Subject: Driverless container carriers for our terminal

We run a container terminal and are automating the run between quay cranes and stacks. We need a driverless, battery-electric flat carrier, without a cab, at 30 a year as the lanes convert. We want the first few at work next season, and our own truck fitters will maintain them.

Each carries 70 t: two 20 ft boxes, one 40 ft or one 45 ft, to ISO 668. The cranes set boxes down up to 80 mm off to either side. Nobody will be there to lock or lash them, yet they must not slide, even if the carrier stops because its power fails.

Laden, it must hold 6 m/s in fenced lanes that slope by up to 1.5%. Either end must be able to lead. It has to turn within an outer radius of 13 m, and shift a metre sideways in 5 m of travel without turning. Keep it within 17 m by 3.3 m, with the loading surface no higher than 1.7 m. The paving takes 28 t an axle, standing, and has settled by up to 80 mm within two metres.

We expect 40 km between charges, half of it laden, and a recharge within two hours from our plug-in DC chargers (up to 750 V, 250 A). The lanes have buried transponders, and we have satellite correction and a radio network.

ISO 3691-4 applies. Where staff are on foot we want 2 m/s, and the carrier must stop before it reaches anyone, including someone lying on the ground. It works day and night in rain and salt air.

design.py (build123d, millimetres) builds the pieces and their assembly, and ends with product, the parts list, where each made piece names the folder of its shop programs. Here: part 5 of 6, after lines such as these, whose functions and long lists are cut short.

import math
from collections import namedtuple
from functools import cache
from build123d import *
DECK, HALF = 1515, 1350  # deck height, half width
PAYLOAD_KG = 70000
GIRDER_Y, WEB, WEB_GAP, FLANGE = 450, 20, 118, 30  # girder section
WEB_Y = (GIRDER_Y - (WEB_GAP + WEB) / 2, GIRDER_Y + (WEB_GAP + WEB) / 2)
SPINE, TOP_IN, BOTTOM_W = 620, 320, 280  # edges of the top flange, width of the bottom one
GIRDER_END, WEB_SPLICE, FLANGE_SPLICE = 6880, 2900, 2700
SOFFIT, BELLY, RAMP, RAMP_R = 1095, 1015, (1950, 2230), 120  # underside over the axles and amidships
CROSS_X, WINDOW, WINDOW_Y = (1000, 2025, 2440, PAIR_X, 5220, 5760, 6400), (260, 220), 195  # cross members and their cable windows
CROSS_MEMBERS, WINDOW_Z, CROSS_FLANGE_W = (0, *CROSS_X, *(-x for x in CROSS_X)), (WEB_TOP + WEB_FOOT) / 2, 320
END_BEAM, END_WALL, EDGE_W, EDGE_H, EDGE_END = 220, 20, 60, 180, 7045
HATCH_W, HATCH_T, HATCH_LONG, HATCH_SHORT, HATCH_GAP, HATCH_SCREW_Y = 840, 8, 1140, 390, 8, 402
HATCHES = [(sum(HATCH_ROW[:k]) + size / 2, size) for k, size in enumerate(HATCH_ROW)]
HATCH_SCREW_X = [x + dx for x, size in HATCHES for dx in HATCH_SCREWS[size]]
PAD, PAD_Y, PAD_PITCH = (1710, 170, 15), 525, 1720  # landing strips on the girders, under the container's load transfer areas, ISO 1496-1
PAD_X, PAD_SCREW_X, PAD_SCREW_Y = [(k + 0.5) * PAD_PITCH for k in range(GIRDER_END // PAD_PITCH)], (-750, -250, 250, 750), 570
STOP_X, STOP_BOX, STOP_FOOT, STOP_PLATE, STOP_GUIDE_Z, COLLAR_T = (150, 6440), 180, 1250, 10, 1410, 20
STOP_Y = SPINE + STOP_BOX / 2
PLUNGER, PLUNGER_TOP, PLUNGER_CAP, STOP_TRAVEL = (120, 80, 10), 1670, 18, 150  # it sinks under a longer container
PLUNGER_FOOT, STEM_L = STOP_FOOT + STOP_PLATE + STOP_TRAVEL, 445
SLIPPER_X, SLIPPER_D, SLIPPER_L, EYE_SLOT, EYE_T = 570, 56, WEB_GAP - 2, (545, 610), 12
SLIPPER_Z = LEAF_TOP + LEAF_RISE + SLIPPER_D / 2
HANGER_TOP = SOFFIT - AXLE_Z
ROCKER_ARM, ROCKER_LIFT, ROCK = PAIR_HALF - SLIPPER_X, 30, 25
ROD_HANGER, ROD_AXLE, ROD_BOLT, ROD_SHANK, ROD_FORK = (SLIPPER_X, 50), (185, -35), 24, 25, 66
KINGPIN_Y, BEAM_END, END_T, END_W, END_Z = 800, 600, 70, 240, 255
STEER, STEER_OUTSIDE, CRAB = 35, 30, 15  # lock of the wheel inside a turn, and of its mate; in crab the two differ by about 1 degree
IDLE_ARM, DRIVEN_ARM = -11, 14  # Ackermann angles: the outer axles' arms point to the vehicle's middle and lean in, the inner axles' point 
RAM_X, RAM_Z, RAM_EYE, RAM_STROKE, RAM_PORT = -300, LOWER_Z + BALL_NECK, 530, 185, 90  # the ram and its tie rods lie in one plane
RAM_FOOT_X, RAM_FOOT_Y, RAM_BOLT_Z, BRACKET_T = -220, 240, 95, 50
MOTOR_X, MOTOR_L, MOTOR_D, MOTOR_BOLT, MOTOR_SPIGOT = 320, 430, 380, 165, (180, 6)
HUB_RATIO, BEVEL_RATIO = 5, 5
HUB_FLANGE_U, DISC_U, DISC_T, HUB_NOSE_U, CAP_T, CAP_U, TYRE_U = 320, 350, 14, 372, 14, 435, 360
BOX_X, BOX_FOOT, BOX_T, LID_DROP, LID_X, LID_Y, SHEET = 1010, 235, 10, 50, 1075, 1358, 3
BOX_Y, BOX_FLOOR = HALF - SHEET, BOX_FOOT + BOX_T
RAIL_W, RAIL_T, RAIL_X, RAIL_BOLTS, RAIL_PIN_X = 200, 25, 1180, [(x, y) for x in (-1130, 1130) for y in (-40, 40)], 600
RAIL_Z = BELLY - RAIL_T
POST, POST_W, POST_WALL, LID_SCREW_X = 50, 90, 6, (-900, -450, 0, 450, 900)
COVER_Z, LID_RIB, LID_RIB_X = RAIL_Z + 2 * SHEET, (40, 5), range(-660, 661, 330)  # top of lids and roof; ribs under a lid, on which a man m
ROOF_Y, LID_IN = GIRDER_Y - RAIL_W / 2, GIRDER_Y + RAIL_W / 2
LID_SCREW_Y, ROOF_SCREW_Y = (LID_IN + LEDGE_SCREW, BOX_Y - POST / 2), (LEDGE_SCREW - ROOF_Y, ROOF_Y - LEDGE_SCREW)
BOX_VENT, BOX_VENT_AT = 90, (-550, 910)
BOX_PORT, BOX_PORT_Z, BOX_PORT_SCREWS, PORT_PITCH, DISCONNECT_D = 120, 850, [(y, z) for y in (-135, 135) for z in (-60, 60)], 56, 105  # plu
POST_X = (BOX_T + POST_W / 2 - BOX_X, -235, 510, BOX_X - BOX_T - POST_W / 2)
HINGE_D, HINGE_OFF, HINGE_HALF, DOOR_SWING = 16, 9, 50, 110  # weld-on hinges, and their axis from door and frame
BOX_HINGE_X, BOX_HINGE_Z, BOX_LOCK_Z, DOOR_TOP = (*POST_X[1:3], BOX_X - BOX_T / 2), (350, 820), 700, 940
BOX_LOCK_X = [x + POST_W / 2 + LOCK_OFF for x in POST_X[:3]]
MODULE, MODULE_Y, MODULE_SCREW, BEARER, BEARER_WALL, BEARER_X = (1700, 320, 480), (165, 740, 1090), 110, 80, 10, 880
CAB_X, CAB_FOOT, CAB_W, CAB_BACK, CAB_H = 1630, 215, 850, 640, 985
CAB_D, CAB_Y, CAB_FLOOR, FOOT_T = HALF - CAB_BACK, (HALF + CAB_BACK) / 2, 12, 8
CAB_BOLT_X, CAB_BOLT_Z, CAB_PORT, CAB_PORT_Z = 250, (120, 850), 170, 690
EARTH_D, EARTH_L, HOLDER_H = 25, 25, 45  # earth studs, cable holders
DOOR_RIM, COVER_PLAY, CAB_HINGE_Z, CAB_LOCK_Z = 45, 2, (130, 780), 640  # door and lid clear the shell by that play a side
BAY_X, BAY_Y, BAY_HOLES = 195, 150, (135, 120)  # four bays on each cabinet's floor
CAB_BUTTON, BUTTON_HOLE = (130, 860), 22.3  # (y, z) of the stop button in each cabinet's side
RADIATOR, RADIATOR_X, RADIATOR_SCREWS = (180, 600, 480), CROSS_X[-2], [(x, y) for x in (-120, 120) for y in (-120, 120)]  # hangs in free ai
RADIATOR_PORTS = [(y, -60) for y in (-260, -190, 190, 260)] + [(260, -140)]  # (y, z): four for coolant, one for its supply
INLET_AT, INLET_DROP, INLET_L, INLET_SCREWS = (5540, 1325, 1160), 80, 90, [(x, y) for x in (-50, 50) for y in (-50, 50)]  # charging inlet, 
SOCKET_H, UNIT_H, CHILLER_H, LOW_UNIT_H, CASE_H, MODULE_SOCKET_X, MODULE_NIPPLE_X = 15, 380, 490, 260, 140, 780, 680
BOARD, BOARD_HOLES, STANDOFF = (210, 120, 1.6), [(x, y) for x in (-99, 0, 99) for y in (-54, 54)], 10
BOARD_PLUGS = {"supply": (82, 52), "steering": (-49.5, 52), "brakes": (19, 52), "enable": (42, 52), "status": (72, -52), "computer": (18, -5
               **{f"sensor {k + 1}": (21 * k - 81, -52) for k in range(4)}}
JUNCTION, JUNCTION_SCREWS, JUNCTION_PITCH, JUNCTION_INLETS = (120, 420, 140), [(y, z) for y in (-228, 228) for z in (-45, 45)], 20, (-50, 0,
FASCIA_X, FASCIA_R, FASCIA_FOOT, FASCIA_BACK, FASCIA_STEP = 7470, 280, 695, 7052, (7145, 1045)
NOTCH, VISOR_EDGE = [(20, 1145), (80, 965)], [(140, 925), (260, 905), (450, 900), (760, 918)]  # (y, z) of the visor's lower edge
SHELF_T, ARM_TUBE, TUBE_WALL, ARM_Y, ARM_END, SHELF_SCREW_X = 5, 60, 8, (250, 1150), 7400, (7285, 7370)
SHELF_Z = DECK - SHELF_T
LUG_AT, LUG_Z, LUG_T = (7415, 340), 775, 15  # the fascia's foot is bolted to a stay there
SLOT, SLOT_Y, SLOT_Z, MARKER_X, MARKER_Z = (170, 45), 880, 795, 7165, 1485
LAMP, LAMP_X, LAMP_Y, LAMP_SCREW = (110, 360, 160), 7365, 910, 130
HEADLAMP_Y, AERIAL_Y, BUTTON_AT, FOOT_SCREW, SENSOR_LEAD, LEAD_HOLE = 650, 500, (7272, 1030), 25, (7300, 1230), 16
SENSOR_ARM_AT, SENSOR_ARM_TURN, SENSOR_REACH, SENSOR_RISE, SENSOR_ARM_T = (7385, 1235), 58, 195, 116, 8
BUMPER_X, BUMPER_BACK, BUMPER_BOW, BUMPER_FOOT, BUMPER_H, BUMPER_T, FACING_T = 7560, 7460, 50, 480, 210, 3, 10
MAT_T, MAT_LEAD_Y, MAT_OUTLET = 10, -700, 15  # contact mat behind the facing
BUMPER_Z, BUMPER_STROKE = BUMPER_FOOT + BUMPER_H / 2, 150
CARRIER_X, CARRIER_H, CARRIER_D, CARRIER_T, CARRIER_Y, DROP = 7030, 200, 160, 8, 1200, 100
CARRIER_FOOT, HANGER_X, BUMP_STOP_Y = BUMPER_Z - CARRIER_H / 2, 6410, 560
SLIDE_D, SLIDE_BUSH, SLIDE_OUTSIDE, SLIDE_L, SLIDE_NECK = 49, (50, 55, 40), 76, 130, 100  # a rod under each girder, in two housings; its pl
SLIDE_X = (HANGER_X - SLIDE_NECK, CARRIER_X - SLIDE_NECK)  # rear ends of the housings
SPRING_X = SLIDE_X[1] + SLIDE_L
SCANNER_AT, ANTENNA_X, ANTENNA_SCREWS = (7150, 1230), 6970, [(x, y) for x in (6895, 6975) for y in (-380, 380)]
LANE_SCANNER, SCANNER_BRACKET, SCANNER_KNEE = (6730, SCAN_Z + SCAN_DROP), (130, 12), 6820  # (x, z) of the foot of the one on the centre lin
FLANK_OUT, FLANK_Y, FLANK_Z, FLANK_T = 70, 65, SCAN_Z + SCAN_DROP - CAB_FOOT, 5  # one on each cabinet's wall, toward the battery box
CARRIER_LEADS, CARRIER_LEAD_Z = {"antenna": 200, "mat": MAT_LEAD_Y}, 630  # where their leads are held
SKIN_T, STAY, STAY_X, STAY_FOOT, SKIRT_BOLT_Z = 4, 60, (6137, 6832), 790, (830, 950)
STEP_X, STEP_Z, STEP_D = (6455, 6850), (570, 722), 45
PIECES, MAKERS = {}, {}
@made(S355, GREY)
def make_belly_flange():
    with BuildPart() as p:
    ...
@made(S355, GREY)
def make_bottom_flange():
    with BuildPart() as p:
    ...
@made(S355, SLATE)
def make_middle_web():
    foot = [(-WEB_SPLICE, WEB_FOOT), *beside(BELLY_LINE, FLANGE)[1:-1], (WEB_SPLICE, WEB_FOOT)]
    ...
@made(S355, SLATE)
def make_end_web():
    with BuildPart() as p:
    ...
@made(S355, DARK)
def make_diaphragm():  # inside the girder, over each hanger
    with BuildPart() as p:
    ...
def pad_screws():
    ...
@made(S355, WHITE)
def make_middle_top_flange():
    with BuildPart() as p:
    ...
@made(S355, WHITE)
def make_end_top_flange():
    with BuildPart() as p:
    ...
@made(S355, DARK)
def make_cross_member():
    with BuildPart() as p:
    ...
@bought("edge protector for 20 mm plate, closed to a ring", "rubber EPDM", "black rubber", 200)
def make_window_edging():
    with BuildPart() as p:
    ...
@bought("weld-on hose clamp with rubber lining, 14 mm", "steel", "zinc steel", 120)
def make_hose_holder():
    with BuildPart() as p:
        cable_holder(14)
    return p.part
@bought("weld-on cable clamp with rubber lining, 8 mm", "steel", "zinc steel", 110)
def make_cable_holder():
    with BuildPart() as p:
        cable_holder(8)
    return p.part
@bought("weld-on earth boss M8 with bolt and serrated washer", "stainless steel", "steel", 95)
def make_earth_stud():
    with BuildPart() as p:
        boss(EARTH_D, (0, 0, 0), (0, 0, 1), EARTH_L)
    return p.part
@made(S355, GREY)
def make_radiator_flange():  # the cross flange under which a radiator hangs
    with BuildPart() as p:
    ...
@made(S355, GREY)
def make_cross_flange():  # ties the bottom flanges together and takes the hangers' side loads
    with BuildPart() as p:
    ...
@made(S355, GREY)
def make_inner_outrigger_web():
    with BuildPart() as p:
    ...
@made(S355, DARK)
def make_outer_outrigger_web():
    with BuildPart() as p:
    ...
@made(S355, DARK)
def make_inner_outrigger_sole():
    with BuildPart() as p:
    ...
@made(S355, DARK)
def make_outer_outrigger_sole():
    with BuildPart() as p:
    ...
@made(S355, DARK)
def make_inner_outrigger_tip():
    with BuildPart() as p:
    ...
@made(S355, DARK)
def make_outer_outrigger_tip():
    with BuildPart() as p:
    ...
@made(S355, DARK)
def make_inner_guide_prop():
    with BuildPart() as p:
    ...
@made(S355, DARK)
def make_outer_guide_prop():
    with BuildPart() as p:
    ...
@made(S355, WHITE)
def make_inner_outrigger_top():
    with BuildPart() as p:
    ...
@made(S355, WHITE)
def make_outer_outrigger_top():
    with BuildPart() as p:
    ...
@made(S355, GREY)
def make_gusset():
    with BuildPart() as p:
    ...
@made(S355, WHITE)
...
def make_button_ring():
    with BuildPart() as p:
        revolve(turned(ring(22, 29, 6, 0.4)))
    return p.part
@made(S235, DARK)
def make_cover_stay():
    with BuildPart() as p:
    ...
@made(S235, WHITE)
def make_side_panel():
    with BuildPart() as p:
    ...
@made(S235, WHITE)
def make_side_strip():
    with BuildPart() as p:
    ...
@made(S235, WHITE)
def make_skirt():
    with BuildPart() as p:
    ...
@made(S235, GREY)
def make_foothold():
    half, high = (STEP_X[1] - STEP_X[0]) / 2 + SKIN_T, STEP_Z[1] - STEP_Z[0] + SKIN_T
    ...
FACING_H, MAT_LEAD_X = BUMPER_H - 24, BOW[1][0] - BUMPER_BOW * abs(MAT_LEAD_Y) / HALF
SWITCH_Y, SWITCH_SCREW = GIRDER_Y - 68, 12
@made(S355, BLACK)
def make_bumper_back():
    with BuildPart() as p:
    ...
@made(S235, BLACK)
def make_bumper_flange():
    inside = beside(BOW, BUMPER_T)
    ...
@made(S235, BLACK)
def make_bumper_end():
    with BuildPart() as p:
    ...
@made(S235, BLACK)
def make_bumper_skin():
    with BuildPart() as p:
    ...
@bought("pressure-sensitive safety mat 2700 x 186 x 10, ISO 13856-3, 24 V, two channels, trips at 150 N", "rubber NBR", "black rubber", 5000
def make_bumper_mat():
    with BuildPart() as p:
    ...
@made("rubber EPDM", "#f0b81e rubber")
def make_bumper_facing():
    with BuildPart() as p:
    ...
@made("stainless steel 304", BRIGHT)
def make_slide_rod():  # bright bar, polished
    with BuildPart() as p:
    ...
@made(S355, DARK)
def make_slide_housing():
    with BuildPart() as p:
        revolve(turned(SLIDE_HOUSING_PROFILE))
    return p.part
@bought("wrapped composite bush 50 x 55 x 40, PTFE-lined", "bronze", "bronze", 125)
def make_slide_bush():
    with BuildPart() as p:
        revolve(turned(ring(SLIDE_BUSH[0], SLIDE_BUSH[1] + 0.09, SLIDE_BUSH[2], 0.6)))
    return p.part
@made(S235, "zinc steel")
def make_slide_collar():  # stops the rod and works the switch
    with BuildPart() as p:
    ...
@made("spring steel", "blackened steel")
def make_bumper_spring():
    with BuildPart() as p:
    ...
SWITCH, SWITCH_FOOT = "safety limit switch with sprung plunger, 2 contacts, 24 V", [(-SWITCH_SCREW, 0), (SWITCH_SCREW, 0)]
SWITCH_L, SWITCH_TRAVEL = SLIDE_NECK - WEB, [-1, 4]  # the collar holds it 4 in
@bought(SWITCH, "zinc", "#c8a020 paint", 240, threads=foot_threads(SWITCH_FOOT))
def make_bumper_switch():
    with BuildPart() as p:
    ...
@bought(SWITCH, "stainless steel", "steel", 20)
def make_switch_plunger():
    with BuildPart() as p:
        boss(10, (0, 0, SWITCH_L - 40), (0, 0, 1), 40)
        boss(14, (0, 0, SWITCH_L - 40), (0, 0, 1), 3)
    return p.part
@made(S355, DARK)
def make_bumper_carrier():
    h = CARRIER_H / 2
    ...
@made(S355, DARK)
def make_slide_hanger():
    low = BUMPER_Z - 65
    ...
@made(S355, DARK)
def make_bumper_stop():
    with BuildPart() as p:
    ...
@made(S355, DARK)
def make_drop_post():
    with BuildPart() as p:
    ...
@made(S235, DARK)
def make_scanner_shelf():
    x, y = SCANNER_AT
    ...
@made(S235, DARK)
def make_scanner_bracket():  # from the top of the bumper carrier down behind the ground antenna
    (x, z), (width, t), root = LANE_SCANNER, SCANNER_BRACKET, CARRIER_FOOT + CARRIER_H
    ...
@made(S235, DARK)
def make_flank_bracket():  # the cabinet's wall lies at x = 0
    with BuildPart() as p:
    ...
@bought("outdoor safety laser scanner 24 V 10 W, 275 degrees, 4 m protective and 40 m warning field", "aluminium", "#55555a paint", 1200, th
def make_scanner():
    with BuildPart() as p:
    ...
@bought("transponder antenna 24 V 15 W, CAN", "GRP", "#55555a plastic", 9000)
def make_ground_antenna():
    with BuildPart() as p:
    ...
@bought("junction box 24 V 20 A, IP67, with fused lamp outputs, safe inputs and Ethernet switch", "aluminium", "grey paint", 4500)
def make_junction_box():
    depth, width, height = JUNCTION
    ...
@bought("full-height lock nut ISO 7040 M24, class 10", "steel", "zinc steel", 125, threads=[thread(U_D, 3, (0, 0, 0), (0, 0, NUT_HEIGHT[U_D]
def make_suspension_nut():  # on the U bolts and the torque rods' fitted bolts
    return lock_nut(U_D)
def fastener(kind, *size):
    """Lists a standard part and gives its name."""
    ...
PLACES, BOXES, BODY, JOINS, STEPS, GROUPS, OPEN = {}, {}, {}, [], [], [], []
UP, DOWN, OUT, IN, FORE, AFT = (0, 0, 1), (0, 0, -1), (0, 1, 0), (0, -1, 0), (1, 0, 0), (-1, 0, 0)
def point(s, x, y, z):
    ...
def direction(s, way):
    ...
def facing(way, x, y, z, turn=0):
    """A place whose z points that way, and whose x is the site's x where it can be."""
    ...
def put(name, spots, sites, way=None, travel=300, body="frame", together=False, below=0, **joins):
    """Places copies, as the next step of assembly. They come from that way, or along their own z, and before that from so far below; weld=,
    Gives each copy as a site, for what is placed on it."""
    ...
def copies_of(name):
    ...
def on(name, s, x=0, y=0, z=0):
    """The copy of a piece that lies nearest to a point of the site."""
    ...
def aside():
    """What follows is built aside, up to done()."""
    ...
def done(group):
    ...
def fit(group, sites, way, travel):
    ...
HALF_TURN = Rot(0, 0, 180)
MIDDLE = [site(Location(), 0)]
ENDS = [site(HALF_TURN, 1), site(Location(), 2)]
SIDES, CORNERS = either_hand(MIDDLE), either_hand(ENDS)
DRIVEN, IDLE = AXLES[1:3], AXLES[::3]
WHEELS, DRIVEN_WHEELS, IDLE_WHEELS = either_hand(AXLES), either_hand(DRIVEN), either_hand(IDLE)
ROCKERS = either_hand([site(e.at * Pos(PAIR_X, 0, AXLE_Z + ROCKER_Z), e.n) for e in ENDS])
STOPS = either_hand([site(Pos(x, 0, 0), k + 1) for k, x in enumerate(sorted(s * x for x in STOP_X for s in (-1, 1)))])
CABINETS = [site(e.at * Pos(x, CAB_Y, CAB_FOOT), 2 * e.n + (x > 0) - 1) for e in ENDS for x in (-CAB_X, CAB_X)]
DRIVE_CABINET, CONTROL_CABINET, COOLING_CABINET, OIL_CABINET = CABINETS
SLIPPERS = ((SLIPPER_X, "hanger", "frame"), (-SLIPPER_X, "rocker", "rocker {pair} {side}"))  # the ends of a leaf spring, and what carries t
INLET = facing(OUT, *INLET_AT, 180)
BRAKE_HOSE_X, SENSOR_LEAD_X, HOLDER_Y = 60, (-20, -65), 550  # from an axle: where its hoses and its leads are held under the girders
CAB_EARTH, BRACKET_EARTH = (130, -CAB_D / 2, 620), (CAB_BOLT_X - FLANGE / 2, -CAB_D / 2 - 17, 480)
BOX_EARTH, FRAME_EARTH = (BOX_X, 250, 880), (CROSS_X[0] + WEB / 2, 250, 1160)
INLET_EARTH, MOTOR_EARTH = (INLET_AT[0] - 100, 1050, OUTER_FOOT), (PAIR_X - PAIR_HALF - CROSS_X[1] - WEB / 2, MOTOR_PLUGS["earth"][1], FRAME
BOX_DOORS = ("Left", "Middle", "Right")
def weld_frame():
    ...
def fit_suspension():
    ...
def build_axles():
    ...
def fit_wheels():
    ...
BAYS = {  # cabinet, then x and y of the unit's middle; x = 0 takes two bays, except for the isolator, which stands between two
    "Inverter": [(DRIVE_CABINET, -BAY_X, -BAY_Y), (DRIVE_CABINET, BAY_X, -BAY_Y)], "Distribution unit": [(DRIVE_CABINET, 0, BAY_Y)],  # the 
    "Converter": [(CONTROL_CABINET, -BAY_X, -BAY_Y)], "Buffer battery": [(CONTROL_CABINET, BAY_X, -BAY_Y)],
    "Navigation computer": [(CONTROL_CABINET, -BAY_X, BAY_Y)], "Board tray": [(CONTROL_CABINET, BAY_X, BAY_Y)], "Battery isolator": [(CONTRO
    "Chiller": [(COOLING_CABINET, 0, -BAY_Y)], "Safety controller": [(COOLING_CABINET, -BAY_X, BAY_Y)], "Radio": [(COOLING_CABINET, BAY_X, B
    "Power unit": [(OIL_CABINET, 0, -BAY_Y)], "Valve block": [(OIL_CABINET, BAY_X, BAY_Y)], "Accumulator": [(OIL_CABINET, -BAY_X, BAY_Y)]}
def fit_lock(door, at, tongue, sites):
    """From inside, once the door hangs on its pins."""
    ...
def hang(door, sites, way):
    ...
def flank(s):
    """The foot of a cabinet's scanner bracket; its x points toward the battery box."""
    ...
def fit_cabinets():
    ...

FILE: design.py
def fit_battery():
    aside()
    put("Box floor", Pos(0, 0, BOX_FOOT), MIDDLE, UP)
    put("Bearer", Pos(BEARER_X, 0, BOX_FLOOR + BEARER / 2), ENDS, UP, weld="Box floor")
    put("Box wall", Pos(BOX_X - BOX_T), ENDS, FORE, weld="Box floor")
    put("Door post", [Pos(x, POST / 2 - BOX_Y, BOX_FLOOR) for x in POST_X], ENDS, IN, weld="Box floor, Box wall")
    put("Door header", Pos(0, POST / 2 - BOX_Y, DOOR_TOP + POST / 2), ENDS, UP, weld="Door post, Box wall")
    put("Rail ledge", [Pos(0, LID_IN, RAIL_Z), Pos(0, ROOF_Y, RAIL_Z) * HALF_TURN], SIDES, UP, weld="Box wall")
    put("Battery rail", Pos(0, GIRDER_Y, RAIL_Z), SIDES, UP, weld="Box wall, Rail ledge")
    put("Centring pin", [Pos(x, GIRDER_Y, BELLY) for x in (-RAIL_PIN_X, RAIL_PIN_X)], SIDES, travel=80, weld="Battery rail")
    put("Earth stud", facing(FORE, *BOX_EARTH), MIDDLE, travel=40, weld="Box wall")
    hinges = [[Pos(x, -BOX_Y - HINGE_OFF, z) * Rot(0, 0, 90) for z in BOX_HINGE_Z] for x in BOX_HINGE_X]
    for its_hinges, frame in zip(hinges, ("Door post", "Door post", "Box wall")):
        put("Hinge pin", its_hinges, ENDS, IN, 40, weld=frame)
    for hand, x, its_hinges in zip(BOX_DOORS, BOX_LOCK_X, hinges):
        name, door = f"{hand} box door", hand.lower() + " box door {n}"
        aside()
        put(name, Pos(0, -BOX_Y, 0), ENDS, IN, body=door)
        put("Hinge socket", its_hinges, ENDS, FORE, 60, door, weld=name)
        done(door)
        hang(door, ENDS, IN)
        fit_lock(door, facing(OUT, x, -BOX_Y, BOX_LOCK_Z, 180), "Straight tongue", ENDS)
    for name, s in zip(("Coolant coupling", "Disconnect unit"), ENDS):
        put(name, facing(FORE, BOX_X, 0, BOX_PORT_Z), [s], travel=60)
    put(fastener("Screw", 6, 16), [facing(FORE, BOX_X + 6, y, BOX_PORT_Z + z) for y, z in BOX_PORT_SCREWS], ENDS, travel=150)
    seat = BOX_FLOOR + BEARER
    put("Battery module", [Pos(0, y, seat) for y in MODULE_Y], SIDES, UP, 800)
    put(fastener("Bolt", 10, 20), [Pos(x, y + dy, seat + 10) for x in (-BEARER_X, BEARER_X) for y in MODULE_Y for dy in (-MODULE_SCREW, MODULE_SCREW)], SIDES, travel=750)
    aside()
    put("Box roof", Pos(0, 0, COVER_Z - SHEET), MIDDLE, UP)
    put("Roof seal", Pos(0, 0, COVER_Z - SHEET), MIDDLE, DOWN, glue="Box roof")
    done("box roof")
    fit("box roof", MIDDLE, UP, 300)
    aside()
    put("Box lid", Pos(0, 0, COVER_Z), ENDS, UP)
    put("Lid rib", [Pos(x, 0, COVER_Z - SHEET) for x in LID_RIB_X], ENDS, DOWN, weld="Box lid")
    put("Box seal", Pos(0, 0, COVER_Z - SHEET), ENDS, DOWN, glue="Box lid")
    put("Box vent", facing(DOWN, *BOX_VENT_AT, COVER_Z), ENDS, UP, 30, snap="Box lid")
    done("box lid {n}")
    fit("box lid {n}", ENDS, UP, 300)
    put(fastener("Screw", 6, 16), [Pos(x, y, COVER_Z) for x, y in rows(LID_SCREW_X, (ROOF_SCREW_Y[1], *LID_SCREW_Y))], SIDES, travel=30)
    done("battery")
    STEPS.append((MIDDLE[0], {"put": ["@battery"], "path": [[0, 0, -70], [0, -2 * LID_Y - 100, 0]]}))  # a pallet truck lowers it off its pins and draws it out to the side
    put(fastener("Bolt", 20, 45), [facing(DOWN, x, GIRDER_Y + y, RAIL_Z) for x, y in RAIL_BOLTS], SIDES, travel=80)
    put("Charging inlet", INLET, MIDDLE, travel=150)
    put(fastener("Screw", 6, 12), [INLET * Pos(x, y, 6) for x, y in INLET_SCREWS], MIDDLE, travel=40)


def fit_ends():
    bumper, back = "bumper {n}", Pos(BUMPER_BACK, 0, BUMPER_Z)
    for x, way in ((SLIDE_X[0] + SLIDE_BUSH[2], AFT), (SPRING_X - SLIDE_BUSH[2], FORE)):
        put("Slide bush", facing(way, x, GIRDER_Y, BUMPER_Z), CORNERS, travel=100, press="Slide housing")
    put("Bumper switch", facing(AFT, HANGER_X - WEB, SWITCH_Y, BUMPER_Z), CORNERS)
    put("Switch plunger", facing(AFT, HANGER_X - WEB, SWITCH_Y, BUMPER_Z), CORNERS, body="plunger {n} {side}", together=True)
    put(fastener("Screw", 6, 30), [facing(FORE, HANGER_X, SWITCH_Y, BUMPER_Z + z) for z, _ in SWITCH_FOOT], CORNERS, travel=40)
    put("Scanner", Pos(*SCANNER_AT, CARRIER_FOOT), CORNERS, FORE)
    put(fastener("Screw", 6, 16), [facing(DOWN, SCANNER_AT[0] + x, SCANNER_AT[1], CARRIER_FOOT - CARRIER_T) for x, _ in SMALL_FOOT], CORNERS, travel=40)
    put("Scanner", facing(DOWN, LANE_SCANNER[0], 0, LANE_SCANNER[1], 90), ENDS, AFT)
    put(fastener("Screw", 6, 20), [Pos(LANE_SCANNER[0], y, LANE_SCANNER[1] + SCANNER_BRACKET[1]) for y, _ in SMALL_FOOT], ENDS, travel=40)
    put("Radiator", Pos(RADIATOR_X, 0, SOFFIT), ENDS, DOWN, 100)
    put(fastener("Bolt", 10, 25), [facing(DOWN, RADIATOR_X + x, y, SOFFIT - FOOT_T) for x, y in RADIATOR_SCREWS], ENDS, travel=30)
    put("Junction box", Pos(GIRDER_END, 0, DECK - END_BEAM / 2), ENDS, UP)
    put(fastener("Bolt", 8, 16), [facing(AFT, GIRDER_END - 6, y, DECK - END_BEAM / 2 + z) for y, z in JUNCTION_SCREWS], ENDS, travel=50)
    put("Ground antenna", Pos(ANTENNA_X, 0, CARRIER_FOOT), ENDS, DOWN)
    put(fastener("Bolt", 8, 50), [facing(DOWN, x, y, CARRIER_FOOT - 42) for x, y in ANTENNA_SCREWS], ENDS, travel=80)
    aside()
    put("Bumper back", back, ENDS, FORE, body=bumper)
    put("Slide rod", facing(FORE, SLIDE_X[0], GIRDER_Y, BUMPER_Z), CORNERS, AFT, body=bumper, weld="Bumper back")
    put("Bumper flange", [back * Pos(0, 0, z) for z in (-BUMPER_H / 2, BUMPER_H / 2 - BUMPER_T)], ENDS, FORE, body=bumper, weld="Bumper back")
    put("Bumper end", back * Pos(0, HALF - BUMPER_T / 2 - 1, 0), CORNERS, OUT, body=bumper, weld="Bumper back, Bumper flange")
    put("Bumper skin", back, ENDS, FORE, body=bumper, weld="Bumper flange")
    put("Bumper grommet", back * facing(FORE, 0, MAT_LEAD_Y, 0), ENDS, AFT, 30, bumper, snap="Bumper back")
    put("Bumper mat", back, ENDS, FORE, body=bumper, glue="Bumper skin")
    put("Bumper facing", back, ENDS, FORE, body=bumper, glue="Bumper mat")
    put("Bumper spring", facing(FORE, SPRING_X, GIRDER_Y, BUMPER_Z), CORNERS, AFT, 1250)
    done(bumper)
    fit(bumper, ENDS, FORE, 1300)
    put("Slide collar", facing(AFT, SLIDE_X[0], GIRDER_Y, BUMPER_Z), CORNERS, travel=100, body=bumper)
    put(fastener("Bolt", 16, 30), facing(AFT, SLIDE_X[0] - 10, GIRDER_Y, BUMPER_Z), CORNERS, travel=60, body=bumper)

    aside()
    put("Fascia", Pos(), ENDS, UP)
    lean = math.atan2(NOTCH[1][0] - NOTCH[0][0], NOTCH[0][1] - NOTCH[1][1])
    put("Notch cheek", Pos(FASCIA_X, *NOTCH[1]) * Rot(math.degrees(lean), 0, 0) * Pos(0, SHEET / 2, 0), CORNERS, FORE, weld="Fascia")
    put("Fascia lug", Pos(*LUG_AT, LUG_Z), CORNERS, AFT, 500, weld="Fascia")
    put("Visor", Pos(), ENDS, FORE, 600, weld="Fascia, Notch cheek")
    put("Fascia shelf", Pos(0, 0, SHELF_Z), ENDS, UP, weld="Fascia, Visor")
    put("Lamp housing", Pos(LAMP_X, LAMP_Y, DECK), CORNERS)
    for colour, y in (("White", -100), ("Red", 0), ("Amber", 100)):
        put(f"{colour} lens", Pos(LAMP_X + LAMP[0] / 2 - LENS_T + 4, LAMP_Y + y, DECK + LENS_Z), CORNERS, together=True)
    put("Headlamp", Pos(LAMP_X, HEADLAMP_Y, DECK), CORNERS)
    put("Headlamp lens", Pos(LAMP_X, HEADLAMP_Y, DECK), CORNERS, together=True)
    for name, side in (("Aerial", "left"), ("Radio aerial", "right")):
        put(name, Pos(LAMP_X, AERIAL_Y, DECK), [s for s in CORNERS if s.side == side])
    put(fastener("Screw", 6, 12), [facing(DOWN, x, y, SHELF_Z) for x, y in shelf_screws()], CORNERS, travel=30)
    aside()
    put("Sensor arm", SENSOR_ARM, CORNERS)
    put("Corner lidar", SENSOR_ARM * Pos(SENSOR_REACH, 0, SENSOR_RISE + SENSOR_ARM_T) * Rot(0, 0, 90), CORNERS)
    put(fastener("Screw", 6, 16), [SENSOR_ARM * facing(DOWN, SENSOR_REACH, y, SENSOR_RISE) for y in (-FOOT_SCREW, FOOT_SCREW)], CORNERS, travel=30)
    done("sensor arm {n} {side}")
    fit("sensor arm {n} {side}", CORNERS, UP, 250)
    put(fastener("Screw", 6, 20), [SENSOR_ARM * Pos(x, y, SENSOR_ARM_T) for x, y in SENSOR_ARM_SCREWS], CORNERS, travel=30)
    put(fastener("Lock nut", 6), [SENSOR_ARM * facing(DOWN, x, y, -SHELF_T) for x, y in SENSOR_ARM_SCREWS], CORNERS, travel=30)
    put("Lead grommet", facing(DOWN, *SENSOR_LEAD, DECK), CORNERS, UP, 30, snap="Fascia shelf")
    put("Stop button", Pos(*BUTTON_AT, DECK), CORNERS, travel=100)
    put("Button ring", facing(DOWN, *BUTTON_AT, SHELF_Z), CORNERS, travel=80)
    put("Radar", Pos(FASCIA_X - SHEET, SLOT_Y, SLOT_Z), CORNERS, AFT, 500, glue="Fascia")
    put("Side marker", Pos(MARKER_X, HALF, MARKER_Z), CORNERS, OUT, 50, glue="Visor")
    done("fascia {n}")
    fit("fascia {n}", ENDS, UP, 1000)
    put(fastener("Screw", 8, 16), [Pos(x, y, DECK) for x in SHELF_SCREW_X for y in ARM_Y], CORNERS, travel=30)
    put(fastener("Bolt", 10, 30), facing(DOWN, *LUG_AT, LUG_Z - LUG_T), CORNERS, travel=50)
    aside()
    put("Skirt", Pos(0, HALF - SKIN_T / 2, 0), CORNERS, OUT)
    put("Foothold", Pos(sum(STEP_X) / 2, HALF - SKIN_T - STEP_D / 2, STEP_Z[0] - SKIN_T), CORNERS, IN, weld="Skirt")
    done("skirt {n} {side}")
    fit("skirt {n} {side}", CORNERS, OUT, 200)
    put(fastener("Bolt", 8, 12), [facing(OUT, x, HALF, z) for x in STAY_X for z in SKIRT_BOLT_Z], CORNERS, travel=40)


def fit_deck():
    stop = "stop {n} {side}"
    put("Stop spring", Pos(0, STOP_Y, STOP_FOOT + STOP_PLATE), STOPS, travel=500)
    aside()
    put("Stop plunger", Pos(0, STOP_Y, PLUNGER_FOOT), STOPS, body=stop)
    put("Stop cap", Pos(0, STOP_Y, PLUNGER_TOP - PLUNGER_CAP), STOPS, body=stop, weld="Stop plunger")
    put(fastener("Stem", 16, STEM_L), Pos(0, STOP_Y, PLUNGER_TOP), STOPS, DOWN, 500, stop)
    put(fastener("Nut", 16), facing(DOWN, 0, STOP_Y, PLUNGER_TOP - PLUNGER_CAP), STOPS, travel=500, body=stop)  # locks the stem in the cap
    done(stop)
    fit(stop, STOPS, UP, 500)
    put(fastener("Lock nut", 16), facing(DOWN, 0, STOP_Y, STOP_FOOT), STOPS, travel=40, body=stop)
    put("Landing strip", [Pos(x, PAD_Y, DECK) for x in PAD_X], CORNERS)
    put(fastener("Countersunk screw", 12, 30), [Pos(x, PAD_SCREW_Y, DECK + PAD[2]) for x in pad_screws()], CORNERS, travel=60)
    for name, length in (("Long hatch", HATCH_LONG), ("Short hatch", HATCH_SHORT)):
        put(name, [Pos(x, 0, DECK) for x, size in HATCHES if size == length], ENDS)
    put(fastener("Screw", 8, 20), [Pos(x, HATCH_SCREW_Y, DECK + HATCH_T) for x in HATCH_SCREW_X], CORNERS, travel=40)

def copies(name):
    return [at * MAKERS[name]() for at in PLACES[name]]


def lay_out():
    for stage in (weld_frame, fit_suspension, build_axles, fit_cabinets, fit_battery, fit_wheels, fit_ends, fit_deck):
        stage()


# ======== Joints, gearing and drives
def hinge(name, parent, child, s, at, axis, **more):
    return {"name": name.format(**s._asdict()), "type": "hinge", "on": parent.format(**s._asdict()), "moves": child.format(**s._asdict()), "at": point(s, *at), "axis": list(axis), **more}


def slide(name, parent, child, s, at, axis, travel, **more):
    return {**hinge(name, parent, child, s, at, direction(s, axis), range=travel, **more), "type": "slide"}


def loop(first, second, s, at, axis, **more):
    return {"between": [first.format(**s._asdict()), second.format(**s._asdict())], "at": point(s, *at), "axis": list(axis), **more}


def motion():
    joints, loops, stops, couples, drives, springs, followers = [], [], [], [], [], [], []
    axle, rod, knuckle, tie = "axle {n}", "torque rod {n} {side}", "knuckle {n} {side}", "tie rod {n} {side}"
    for s in ROCKERS:
        joints.append(hinge("rock {n} {side}", "frame", "rocker {n} {side}", s, (0, GIRDER_Y, 0), OUT, **({"range": [-ROCK, ROCK], "holds_by": "load"} if s.side == "left" else {})))
        if s.side == "left":
            stops += [{"joint": f"rock {s.n} left", "at": at, "between": [on("Rocker cheek", s, 0, WEB_Y[0], 0), on("Bottom flange", s, 0, GIRDER_Y, 0)]} for at in (-ROCK, ROCK)]
    for s in WHEELS:
        tag, left = f"{s.n} {s.side}", s.side == "left"
        joints.append(hinge("rod swing {n} {side}", "frame", rod, s, (ROD_HANGER[0], GIRDER_Y, ROD_HANGER[1]), OUT))
        if left:
            joints.append(hinge("axle pitch {n}", rod, axle, s, (ROD_AXLE[0], GIRDER_Y, ROD_AXLE[1]), OUT))
            joints.append(slide("ram stroke {n}", axle, "ram {n}", s, (RAM_X, 0, RAM_Z), OUT, [-RAM_STROKE, RAM_STROKE]))
            # Steering at rest, the axle's brakes are released, so that its tyres roll round their kingpins.
            # 102 kN on the two arms at full lock; what holds it without power is no brake but the ram's lock valves
            drives.append({"joint": f"steer {tag}", "by": [on("Ram barrel", s), on("Ram rod", s)], "rated": 21000, "peak": 21000, "speed": 25, "brake": True})
        else:
            loops.append(loop(rod, axle, s, (ROD_AXLE[0], GIRDER_Y, ROD_AXLE[1]), OUT))
        for x, end, carrier in SLIPPERS:  # each roller runs in the spring's slot and turns on its pin
            sleeve, at = end + " slipper {n} {side}", (x, GIRDER_Y, SLIPPER_Z)
            joints.append(slide(end + " slip {n} {side}", axle, sleeve, s, at, (math.copysign(1, x), 0, 0), [slot - SLIPPER_X for slot in EYE_SLOT]))
            loops.append(loop(sleeve, carrier, s, at, OUT))
    for s in WHEELS:
        (x, u), lock = ball_at(DRIVEN_ARM if s in DRIVEN_WHEELS else IDLE_ARM), [-STEER, STEER_OUTSIDE] if s.pair == 1 else [-STEER_OUTSIDE, STEER]
        joints.append(hinge("steer {n} {side}", axle, knuckle, s, (0, KINGPIN_Y, 0), UP, **({"range": lock} if s.side == "left" else {})))
        joints.append(hinge("tie swing {n} {side}", knuckle, tie, s, (x, KINGPIN_Y + u, RAM_Z), UP))
        loops.append(loop(tie, "ram {n}", s, (RAM_X, RAM_EYE, RAM_Z), UP))
        joints.append(hinge("spin {n} {side}", knuckle, "wheel {n} {side}", s, (0, KINGPIN_Y + TYRE_U, 0), OUT))
    for s in DRIVEN:
        joints.append(hinge("crown turn {n}", axle, "crown {n}", s, (0, 0, 0), OUT))
        joints.append(hinge("motor {n}", axle, "rotor {n}", s, (MOTOR_X, 0, 0), direction(s, FORE)))
        couples.append({"follows": f"motor {s.n}", "drive": f"crown turn {s.n}", "ratio": BEVEL_RATIO, "between": [on("Pinion", s), on("Crown wheel", s)], "unit": True})
    for s in DRIVEN_WHEELS:
        tag = f"{s.n} {s.side}"
        sun, shaft = on("Sun shaft", s, 0, KINGPIN_Y), on("Half shaft", s, 0, GIRDER_Y)
        joints.append(hinge("sun turn {n} {side}", knuckle, "sun {n} {side}", s, (0, KINGPIN_Y + TYRE_U, 0), OUT))
        joints.append(hinge("shaft turn {n} {side}", axle, "half shaft {n} {side}", s, (0, GIRDER_Y, 0), OUT))
        train = [("spin " + tag, on("Planet carrier", s, 0, KINGPIN_Y), 1), ("sun turn " + tag, sun, HUB_RATIO)]
        meshes = [train, [("sun turn " + tag, sun, 1), ("shaft turn " + tag, shaft, 1)], [("shaft turn " + tag, on("Side gear", s, 0, 80), 1), (f"crown turn {s.n}", on("Crown wheel", s), 1)]]
        for mesh in meshes:
            (drive, driver, a), (follows, follower, b) = mesh if s.side == "left" else mesh[::-1]
            couples.append({"follows": follows, "drive": drive, "ratio": b / a, "between": [follower, driver], "unit": True})
        if s.side == "left":
            # 25:1, 91% efficient, rated torque up to 4.3 m/s, 6 m/s at most. The motor drives both wheels of its axle and the brakes are the wheels' drums, all listed at the left wheel
            drives.append({"joint": f"spin {tag}", "by": [on("Motor stator", s), on("Motor rotor", s)], "rated": 16000, "peak": 32000, "speed": 506, "brake": True})
    for s in ENDS:
        joints.append(slide("bump {n}", "frame", "bumper {n}", s, (SPRING_X, 0, BUMPER_Z), AFT, [0, BUMPER_STROKE]))
        for at, pair in ((0, ("Slide collar", "Slide housing")), (BUMPER_STROKE, ("Bumper back", "Bumper stop"))):
            stops.append({"joint": f"bump {s.n}", "at": at, "between": [on(name, s, SLIDE_X[0], GIRDER_Y, BUMPER_Z) for name in pair]})
    for s in CORNERS:
        tip = (SLIDE_X[0], SWITCH_Y, BUMPER_Z)
        joints.append(slide("trip {n} {side}", "frame", "plunger {n} {side}", s, tip, AFT, SWITCH_TRAVEL))
        followers.append({"joint": f"trip {s.n} {s.side}", "between": [on("Switch plunger", s, *tip), on("Slide collar", s, *tip)], "toward": 1})
        springs.append({"copy": on("Bumper spring", s, BUMPER_BACK, GIRDER_Y, BUMPER_Z), "from": ["frame", point(s, SPRING_X, GIRDER_Y, BUMPER_Z)], "to": [f"bumper {s.n}", point(s, BUMPER_BACK, GIRDER_Y, BUMPER_Z)]})
    for s in STOPS:
        tag, foot = f"{s.n} {s.side}", (0, STOP_Y, STOP_FOOT + STOP_PLATE)
        joints.append(slide("sink {n} {side}", "frame", "stop {n} {side}", s, (0, STOP_Y, DECK), DOWN, [0, STOP_TRAVEL]))
        stops += [{"joint": f"sink {tag}", "at": at, "between": [on(name, s, *foot), on("Stop floor", s, *foot)]} for at, name in ((0, "Lock nut M16"), (STOP_TRAVEL, "Stop plunger"))]
        springs.append({"copy": on("Stop spring", s, *foot), "from": ["frame", point(s, *foot)], "to": [f"stop {tag}", point(s, 0, STOP_Y, PLUNGER_TOP - PLUNGER_CAP)]})
    doors = [(s, "door {n}", (*CAB_HINGE, CAB_HINGE_Z[0]), (CAB_LOCK_X, CAB_D / 2, CAB_LOCK_Z), IN, "Cranked tongue") for s in CABINETS]
    doors += [(s, hand.lower() + " box door {n}", (x, -BOX_Y - HINGE_OFF, BOX_HINGE_Z[0]), (lock, -BOX_Y, BOX_LOCK_Z), OUT, "Straight tongue")
              for s in ENDS for hand, x, lock in zip(BOX_DOORS, BOX_HINGE_X, BOX_LOCK_X)]
    for s, door, pivot, key, inward, tongue in doors:
        lock, pin = [on(name, s, *key) for name in ("Door lock", tongue)], [on(name, s, *pivot) for name in ("Hinge pin", "Hinge socket")]
        key_turn = hinge(door + " key", door, door + " lock", s, key, direction(s, inward), range=[0, 90], holds_by=lock)
        swing = hinge(door + " swing", "frame", door, s, pivot, UP, range=[0, DOOR_SWING], after={key_turn["name"]: 90}, holds_by="hand", lifts_off=True)
        joints += [swing, key_turn]
        stops += [{"joint": joint["name"], "at": at, "between": pair} for joint, pair in ((swing, pin), (key_turn, lock)) for at in joint["range"]]
    turn = {f"steer {n} left": angle for n, angle in zip((1, 2, 3, 4), (STEER_OUTSIDE, 21, -21, -STEER_OUTSIDE))}  # the outside wheels
    return {
        "joints": joints, "loops": loops, "stops": stops, "couples": couples, "drives": drives, "springs": springs, "followers": followers,
        "rolls": {"along": [1, 0, 0], "wheels": [[f"spin {s.n} {s.side}", on("Tyre", s, 0, KINGPIN_Y)] for s in WHEELS]},
        "tools": [{"on": "Landing strip-1", "at": [0, 0, DECK + PAD[2]], "payload_kg": PAYLOAD_KG}],  # the middle of the container's underside
        "carries": [{"on": copies_of("Landing strip"), "newtons": round(PAYLOAD_KG * 9.81)}],
        "show": [{"move": {"roll": -2500}, "seconds": 1.5},
                 {"move": turn, "seconds": 1.4},  # opposed steering, for a tight turn
                 {"move": dict.fromkeys(turn, -CRAB), "seconds": 1.6},  # crab
                 {"move": dict.fromkeys(turn, 0), "seconds": 1},
                 {"move": {"roll": 0}, "seconds": 1.5}],
    }


# ======== Cables and hoses
# They leave each cabinet by its port and run between the girders through the windows of the cross members: cables on the right, hoses on the left.
HIGH, LOW, OIL, WATER, EARTH = "orange rubber", "black rubber", "dark grey rubber", "blue rubber", "green rubber"
PORT_LANES = sorted(((u, v) for u in range(-76, 77, 4) for v in range(-76, 77, 4)), key=lambda lane: math.hypot(*lane))
WINDOW_LANES = [(u, v) for v in range(-84, 85, 4) for u in range(-80, 81, 4)]
CABLES, TAKEN = [], {}


def cable(d, finish, *legs):
    """Each leg is a body and its corners, which are rounded to 4.5 diameters."""
    through = []
    for body, corners in legs:
        p = [Vector(*c) for c in corners]
        runs = [b - a for a, b in zip(p, p[1:])]
        cuts = [0, *(d * max(2, 4.5 * math.tan(math.radians(a.get_angle(b)) / 2)) for a, b in zip(runs, runs[1:])), 0]
        for k, run in enumerate(runs):
            way, share = run.normalized(), min(1, run.length / max(cuts[k] + cuts[k + 1], 1))
            a, b = p[k] + way * cuts[k] * share, p[k + 1] - way * cuts[k + 1] * share
            through += [[body, [round(v, 1) for v in at], [round(v, 4) for v in way]] for at in ((a, b) if (b - a).length > d else (a if k == 0 else b,))]
    CABLES.append({"d": d, "finish": finish, "through": through})


def lane(opening, d, lanes):
    """The next free place in a port or window."""
    taken = TAKEN.setdefault(opening, [])
    taken.append((next(at for at in lanes if all(math.dist(at, other) >= (d + e) / 2 + 1 for other, e in taken)), d))
    return taken[-1][0]


def socket(unit_name):
    """Cabinet and place of a unit's next free socket. "Inverter 2" is the second of its kind; "Board brakes" is a plug of the control board."""
    if unit_name.startswith("Board"):
        (s, x, y), (u, v), z = BAYS["Board tray"][0], BOARD_PLUGS[unit_name[6:]], CAB_FLOOR + FOOT_T + STANDOFF + BOARD[2]
    else:
        name = unit_name.rstrip(" 12")
        (s, x, y), (u, v) = BAYS[name][unit_name.endswith("2")], next(TAKEN.setdefault(unit_name, iter(SOCKETS[name][2])))
        z = CAB_FLOOR + SOCKETS[name][1] + SOCKET_H
    return s, x + u, y + v, z


def outlet(d, s, x, y, z):
    """From a socket up, and over to the cabinet's port."""
    u, v = lane(s.n, d, PORT_LANES)
    return [point(s, x, y, z), point(s, x, y, CAB_PORT_Z + v), point(s, u, 60 - CAB_D / 2, CAB_PORT_Z + v)]


def window_lane(d, finish):
    side = 1 if finish in (OIL, WATER) else -1
    u, v = lane(f"window {side}", d, WINDOW_LANES)
    return side * WINDOW_Y + u, WINDOW_Z + v


def spine(d, finish, corners, x):
    """On from a port: under the girder, up, and along the frame to x."""
    (x0, _, z0), (y, z) = corners[-1], window_lane(d, finish)
    return [*corners, (x0, y, z0), (x0, y, z), (x, y, z)]


def across(d, finish, a, b):
    """Joins two runs that end behind cabinets."""
    if a[-1][0] * b[-1][0] > 0:
        corners = [*a, (a[-1][0], a[-1][1] * 0.4, a[-1][2]), (b[-1][0], b[-1][1] * 0.4, b[-1][2])]
    else:
        corners = spine(d, finish, a, b[-1][0])
        corners.append((*corners[-1][:2], b[-1][2]))
    cable(d, finish, ("frame", [*corners, *b[::-1]]))


def link(d, finish, first, second):
    a, b = socket(first), socket(second)
    if a[0] is b[0]:
        top = max(a[3], b[3], CAB_FLOOR + UNIT_H) + 7 * d
        cable(d, finish, ("frame", [point(*a), point(*a[:3], top), point(*b[:3], top), point(*b)]))
    else:
        across(d, finish, outlet(d, *a), outlet(d, *b))


def from_radiator(d, finish, s, port, x):
    """From a port of that end's radiator up to the windows, and along the frame to x."""
    (y, z), lane_at = RADIATOR_PORTS[port], window_lane(d, finish)
    rise = point(s, RADIATOR_X + 300, y, SOFFIT + z)
    return [point(s, RADIATOR_X + RADIATOR[0] / 2 + SOCKET_H, y, SOFFIT + z), rise, (rise[0], *lane_at), (x, *lane_at)]


def radiator_link(d, finish, s, port, unit_name):
    far = outlet(d, *socket(unit_name))
    corners = from_radiator(d, finish, s, port, far[-1][0])
    cable(d, finish, ("frame", [*corners, (*corners[-1][:2], far[-1][2]), *far[::-1]]))


def to_motor(finish, unit_name, s, plug):
    """From a unit in a cabinet, or from the radiator of the motor's end, and in a loop to the motor's tail."""
    (d, y, z), tail = ((8, 0, 0), MOTOR_X + MOTOR_L + ENCODER_L) if plug == "encoder" else (MOTOR_PLUGS[plug], MOTOR_X + MOTOR_L)
    end, tip = math.copysign(1, s.at.position.X), point(s, tail, y, z)
    if unit_name == "Radiator":
        corners = from_radiator(d, finish, ENDS[s.pair - 1], 0, end * (CAB_X - 150))
        corners.append((*corners[-1][:2], BOX_PORT_Z))
    elif (corners := outlet(d, *socket(unit_name)))[-1][0] * end > 0:
        corners.append((corners[-1][0], tip[1], corners[-1][2]))
    else:
        corners = spine(d, finish, corners, end * (CAB_X - 150))
        corners.append((*corners[-1][:2], BOX_PORT_Z))
    x, y0, z0 = corners[-1]
    cable(d, finish, ("frame", [*corners, (x + end * 220, y0, z0 - 50)]), (f"axle {s.n}", [point(s, tail + 10, y, z), tip]))


def to_axle(d, finish, unit_name, s, x, onward, body, tip, way):
    """Down from the windows at x, on through the corners given, and in a loop to the tip, which it meets going that way."""
    corners = spine(d, finish, outlet(d, *socket(unit_name)), point(s, x, 0, 0)[0])
    corners += [(*corners[-1][:2], SOFFIT - HOLDER_H), *(point(s, u, v, HANGER_TOP - HOLDER_H + w) for u, v, w in onward)]
    cable(d, finish, ("frame", corners), (body.format(**s._asdict()), [point(s, *(t - 10 * w for t, w in zip(tip, way))), point(s, *tip)]))


def wire_battery():
    top, row = BOX_FLOOR + BEARER + MODULE[2] + SOCKET_H, sorted(k * y for y in MODULE_Y for k in (-1, 1))
    for d, finish, x, out, source in ((30, HIGH, MODULE_SOCKET_X, DISCONNECT_D, "Distribution unit"), (16, WATER, -MODULE_NIPPLE_X, 6, "Chiller")):  # current and coolant pass the six modules in series
        end, high = math.copysign(1, x), top + 4 * d
        for k, (a, b) in enumerate(zip(row, row[1:])):
            at = x if k % 2 else -x
            cable(d, finish, ("frame", [(at, a, top), (at, a, high), (at, b, high), (at, b, top)]))
        for side in (-1, 1):
            y, plug, wall = side * row[-1], side * PORT_PITCH / 2, end * (BEARER_X - 30)
            cable(d, finish, ("frame", [(x, y, top), (x, y, high), (wall, y - side * 250, high), (wall, plug, BOX_PORT_Z), (end * (BOX_X - BOX_T - SOCKET_H), plug, BOX_PORT_Z)]))
            far = outlet(d, *socket(source))
            cable(d, finish, ("frame", [(end * (BOX_X + out + SOCKET_H), plug, BOX_PORT_Z), (far[-1][0], plug, BOX_PORT_Z), *far[::-1]]))
    far, plug = outlet(10, *socket("Distribution unit")), -3 * PORT_PITCH / 2
    cable(10, LOW, ("frame", [(BOX_X + DISCONNECT_D + SOCKET_H, plug, BOX_PORT_Z), (far[-1][0], plug, BOX_PORT_Z), *far[::-1]]))
    x, y, z = INLET_AT
    for d, finish, at in ((34, HIGH, x), (8, LOW, x + 30)):  # power, and pilot with plug lock
        corners = spine(d, finish, outlet(d, *socket("Distribution unit")), at)
        cable(d, finish, ("frame", [*corners, (*corners[-1][:2], SOFFIT - 150), (at, SPINE + 100, SOFFIT - 150), (at, y - 350, z), (at, y - INLET_L, z)]))
    cable(10, EARTH, ("frame", [(x - 30, y - INLET_L, z), (x - 30, y - 2 * INLET_L, z), (*INLET_EARTH[:2], z), (*INLET_EARTH[:2], INLET_EARTH[2] - EARTH_L)]))


def wire_earth():
    (x, _, z), (u, y, w) = CAB_EARTH, BRACKET_EARTH
    for s in CABINETS:
        cable(8, EARTH, ("frame", [point(s, x, y, z - EARTH_D / 2), point(s, x, y, w), point(s, u - EARTH_L, y, w)]))
    cable(8, EARTH, ("frame", [(x + reach, y, z) for (x, y, z), reach in ((BOX_EARTH, EARTH_L), (BOX_EARTH, 100), (FRAME_EARTH, 100), (FRAME_EARTH, EARTH_L))]))
    (x, y, z), plug = MOTOR_EARTH, MOTOR_PLUGS["earth"][1:]
    for s in DRIVEN:
        cable(8, EARTH, ("frame", [point(s, x - EARTH_L, y, z), point(s, x - 80, y, z), point(s, x - 80, y, z - 100)]), (f"axle {s.n}", [point(s, MOTOR_X + MOTOR_L + reach, *plug) for reach in (10, 0)]))


def wire_ends():
    depth, _, height = JUNCTION
    x0, z0 = GIRDER_END - depth / 2, DECK - END_BEAM / 2
    foot, level = z0 - height / 2 - SOCKET_H, DECK - END_BEAM - 50
    for s in ENDS:
        for (d, source), y in zip(((14, "Converter"), (10, "Navigation computer"), (10, "Safety controller")), JUNCTION_INLETS):
            corners = spine(d, LOW, outlet(d, *socket(source)), point(s, CROSS_X[-1] + 50, 0, 0)[0])
            cable(d, LOW, ("frame", [*corners, point(s, GIRDER_END - depth - 90, y, z0), point(s, GIRDER_END - depth - SOCKET_H, y, z0)]))
        held, x, eye = SCANNER_KNEE - SCANNER_BRACKET[1] - HOLDER_H, LANE_SCANNER[0], LANE_SCANNER[1] - 40
        down = [(x0, 0, foot), (x0, 0, SOFFIT - 150), (held, 0, SOFFIT - 300), (held, 0, eye + 200), (x - 130, 0, eye + 100), (x - 130, 0, eye), (x - 56, 0, eye)]
        cable(8, LOW, ("frame", [point(s, *c) for c in down]))
        held = CARRIER_X + HOLDER_H
        ways = {"antenna": (10, [(held, 0, CARRIER_FOOT)]), "mat": (-10, [(held, 0, BUMPER_Z)])}  # socket; the way on from the holder
        for name, (k, onward) in ways.items():
            y, at = k * JUNCTION_PITCH, CARRIER_LEADS[name]
            corners = [(x0, y, foot), (x0, y, SOFFIT - 150), (held, y, SOFFIT - 200), (held, at, CARRIER_LEAD_Z + 170), *((u, at + v, w) for u, v, w in onward)]
            loop_to = [(f"bumper {s.n}", [point(s, BUMPER_BACK + u, at, BUMPER_Z) for u in (-20, MAT_LEAD_X - MAT_OUTLET)])] * (name == "mat")
            cable(8, LOW, ("frame", [point(s, *c) for c in corners]), *loop_to)
    lidar = [tuple((SENSOR_ARM * Pos(x, 0, SENSOR_RISE + SENSOR_ARM_T + 14)).position) for x in (SENSOR_REACH - 110, SENSOR_REACH - 35)]
    branches = [  # from the middle outward; each leaves the bundle under the end beam at its own x
        (8, [(7420, SLOT_Y - 250, level), (7350, SLOT_Y, level - 100), (7350, SLOT_Y, SLOT_Z), (FASCIA_X - SHEET - 35, SLOT_Y, SLOT_Z)]),
        *((8, [(LAMP_X - 14 * k, y - 120, level), (LAMP_X, y, level), (LAMP_X, y, DECK)]) for k, y in enumerate((AERIAL_Y, HEADLAMP_Y, LAMP_Y))),
        (8, [(*SENSOR_LEAD, level), (*SENSOR_LEAD, lidar[0][2]), *lidar]),
        (8, [(*BUTTON_AT, level), (*BUTTON_AT, DECK - 47)]),
        (5, [(7200, HALF - 150, level), (MARKER_X, HALF - 35, level), (MARKER_X, HALF - 35, MARKER_Z), (MARKER_X, HALF, MARKER_Z)]),
        (8, [(SCANNER_AT[0], 1080, level), (SCANNER_AT[0], 1080, CARRIER_FOOT + 40), (SCANNER_AT[0], SCANNER_AT[1] - 56, CARRIER_FOOT + 40)])]
    for s in CORNERS:
        for k, (d, rest) in enumerate(branches, 1):
            y = k * JUNCTION_PITCH
            if s.side == "right" and rest[-1][1] == AERIAL_Y:  # low-loss coax, straight from the radio
                corners = spine(10, LOW, outlet(10, *socket("Radio")), point(s, CROSS_X[-1] + 80, 0, 0)[0])
                onward = [(GIRDER_END - 250, 270, level - 50), (LAMP_X - 120, 270, level - 50), (LAMP_X, AERIAL_Y, level - 50), rest[-1]]
                cable(10, LOW, ("frame", [*corners, *(point(s, *c) for c in onward)]))
            else:
                cable(d, LOW, ("frame", [point(s, *c) for c in [(x0, y, foot), (x0, y, level), (rest[0][0], y, level), *rest]]))
        y, x = (len(branches) + 1) * JUNCTION_PITCH, HANGER_X - WEB - HOLDER_H
        cable(8, LOW, ("frame", [point(s, *c) for c in [(x0, y, foot), (x0, y, SOFFIT - 60), (x, y, SOFFIT - 60), (x, SWITCH_Y, SOFFIT - 200), (x, SWITCH_Y, BUMPER_Z + 20)]]))


def wire_flanks():
    """Each cabinet's scanner and stop button."""
    for s in CABINETS:
        x, y, z = (flank(s) * Pos(FLANK_OUT, 0, -40)).position
        wall, back = math.copysign(CAB_SIDE + 20, x), 60 - CAB_D / 2
        run = [point(s, *c) for c in ((x, y - 56, z), (x, y - 130, z), (wall, back, z + 100), (wall, back, CAB_PORT_Z))]
        across(8, LOW, run, outlet(8, *socket("Safety controller")))
        (y, z), controller = CAB_BUTTON, socket("Safety controller")
        run = [point(s, x - CAB_SIDE, y, z) for x in (47, 110)]
        if s is COOLING_CABINET:
            cable(8, LOW, ("frame", [*run, point(*controller[:3], z - 150), point(*controller)]))
        else:
            across(8, LOW, [*run, *outlet(8, s, 0, -BAY_Y, z)], outlet(8, *controller))


def wiring():
    for k, s in enumerate(DRIVEN, 1):
        to_motor(HIGH, f"Inverter {k}", s, "phases")
    wire_battery()
    for k, s in enumerate(DRIVEN, 1):
        inverter = f"Inverter {k}"
        link(34, HIGH, "Distribution unit", inverter)
        radiator_link(24, WATER, ENDS[k - 1], 3, inverter)
        radiator_link(12, LOW, ENDS[k - 1], 4, "Converter")
        to_motor(WATER, inverter, s, "coolant in")
        to_motor(WATER, "Radiator", s, "coolant out")
        to_motor(LOW, inverter, s, "resolver")
        to_motor(LOW, "Safety controller", s, "encoder")
        link(10, LOW, "Safety controller", inverter)
    for load in ("Power unit", "Chiller", "Converter"):
        link(16, HIGH, "Distribution unit", load)
    for pair in (("Power unit", "Accumulator"), ("Accumulator", "Valve block"), ("Valve block", "Power unit")):
        link(30, OIL, *pair)
    for port in (1, 2):  # the oil cooler
        radiator_link(16, WATER, ENDS[1], port, "Power unit")
    for s in WHEELS:
        to_axle(22, OIL, "Valve block", s, -100, [(-300, 100, 0)], "axle {n}", (RAM_X - RAM_PORT, RAM_FOOT_Y, RAM_Z), FORE)
    for s in WHEELS:
        to_axle(14, OIL, "Valve block", s, BRAKE_HOSE_X, [(BRAKE_HOSE_X, 620, 0), (BRAKE_HOSE_X, 660, 25)], "knuckle {n} {side}", (ACTUATOR_X, KINGPIN_Y + 60, ACTUATOR_D / 2), DOWN)
        if s.side == "left":
            for reader, x, y in zip((f"Board sensor {s.n}", "Safety controller"), SENSOR_LEAD_X, (-SENSOR_SOCKET_Y, SENSOR_SOCKET_Y)):
                to_axle(8, LOW, reader, s, x, [(x, 600, 0), (x - 60, 620, 0)], "axle {n}", (-45, KINGPIN_Y + y, SENSOR_Z - 13), FORE)
    for d, first, second in (*[(14, "Buffer battery", "Battery isolator"), (14, "Battery isolator", "Converter")] * 2, (8, "Battery isolator", "Converter"), (10, "Converter", "Board supply"),
                             (10, "Converter", "Navigation computer"),
                             (10, "Converter", "Safety controller"), (8, "Converter", "Radio"), (10, "Converter", "Distribution unit"), (14, "Board steering", "Valve block"),
                             (8, "Board brakes", "Valve block"), (8, "Board computer", "Navigation computer"), (8, "Navigation computer", "Radio")):
        link(d, LOW, first, second)
    for d, other in ((10, "Valve block"), (10, "Distribution unit"), (8, "Radio"), (8, "Navigation computer"), (8, "Board status"), (10, "Board enable")):
        link(d, LOW, "Safety controller", other)
    bus = ("Board bus", "Valve block", "Power unit", "Chiller", "Inverter 2", "Inverter 1", "Distribution unit")
    for pair in zip(bus, bus[1:]):
        link(8, LOW, *pair)
    wire_ends()
    wire_flanks()
    wire_earth()
    return CABLES


if __name__ == "__main__":
    lay_out()
    assembly = Compound(children=[
        *copies("Belly flange"),  # Belly flange
        *copies("Bottom flange"),  # Bottom flange
        *copies("Middle web"),  # Middle web
        *copies("End web"),  # End web
        *copies("Diaphragm"),  # Diaphragm
        *copies("Middle top flange"),  # Middle top flange
        *copies("End top flange"),  # End top flange
        *copies("Hanger cheek"),  # Hanger cheek
        *copies("Pivot cheek"),  # Pivot cheek
        *copies("Cross member"),  # Cross member
        *copies("Cross flange"),  # Cross flange
        *copies("Radiator flange"),  # Radiator flange
        *copies("End beam"),  # End beam
        *copies("End bulkhead"),  # End bulkhead
        *copies("Outer end beam"),  # Outer end beam
        *copies("Inner outrigger sole"),  # Inner outrigger sole
        *copies("Inner outrigger web"),  # Inner outrigger web
        *copies("Inner outrigger tip"),  # Inner outrigger tip
        *copies("Inner guide prop"),  # Inner guide prop
        *copies("Inner outrigger top"),  # Inner outrigger top
        *copies("Outer outrigger sole"),  # Outer outrigger sole
        *copies("Outer outrigger web"),  # Outer outrigger web
        *copies("Outer outrigger tip"),  # Outer outrigger tip
        *copies("Outer guide prop"),  # Outer guide prop
        *copies("Outer outrigger top"),  # Outer outrigger top
        *copies("Gusset"),  # Gusset
        *copies("Brace trough"),  # Brace trough
        *copies("Brace rib"),  # Brace rib
        *copies("Brace knee"),  # Brace knee
        *copies("Brace tip"),  # Brace tip
        *copies("Jack post"),  # Jack post
        *copies("Jack pad"),  # Jack pad
        *copies("Fender"),  # Fender
        *copies("Inner guide back"),  # Inner guide back
        *copies("Guide rib"),  # Guide rib
        *copies("Outer guide back"),  # Outer guide back
        *copies("End guide back"),  # End guide back
        *copies("End guide rib"),  # End guide rib
        *copies("Edge beam"),  # Edge beam
        *copies("Cover stay"),  # Cover stay
        *copies("Side panel"),  # Side panel
        *copies("Side strip"),  # Side strip
        *copies("Fascia arm"),  # Fascia arm
        *copies("Drop post"),  # Drop post
        *copies("Bumper carrier"),  # Bumper carrier
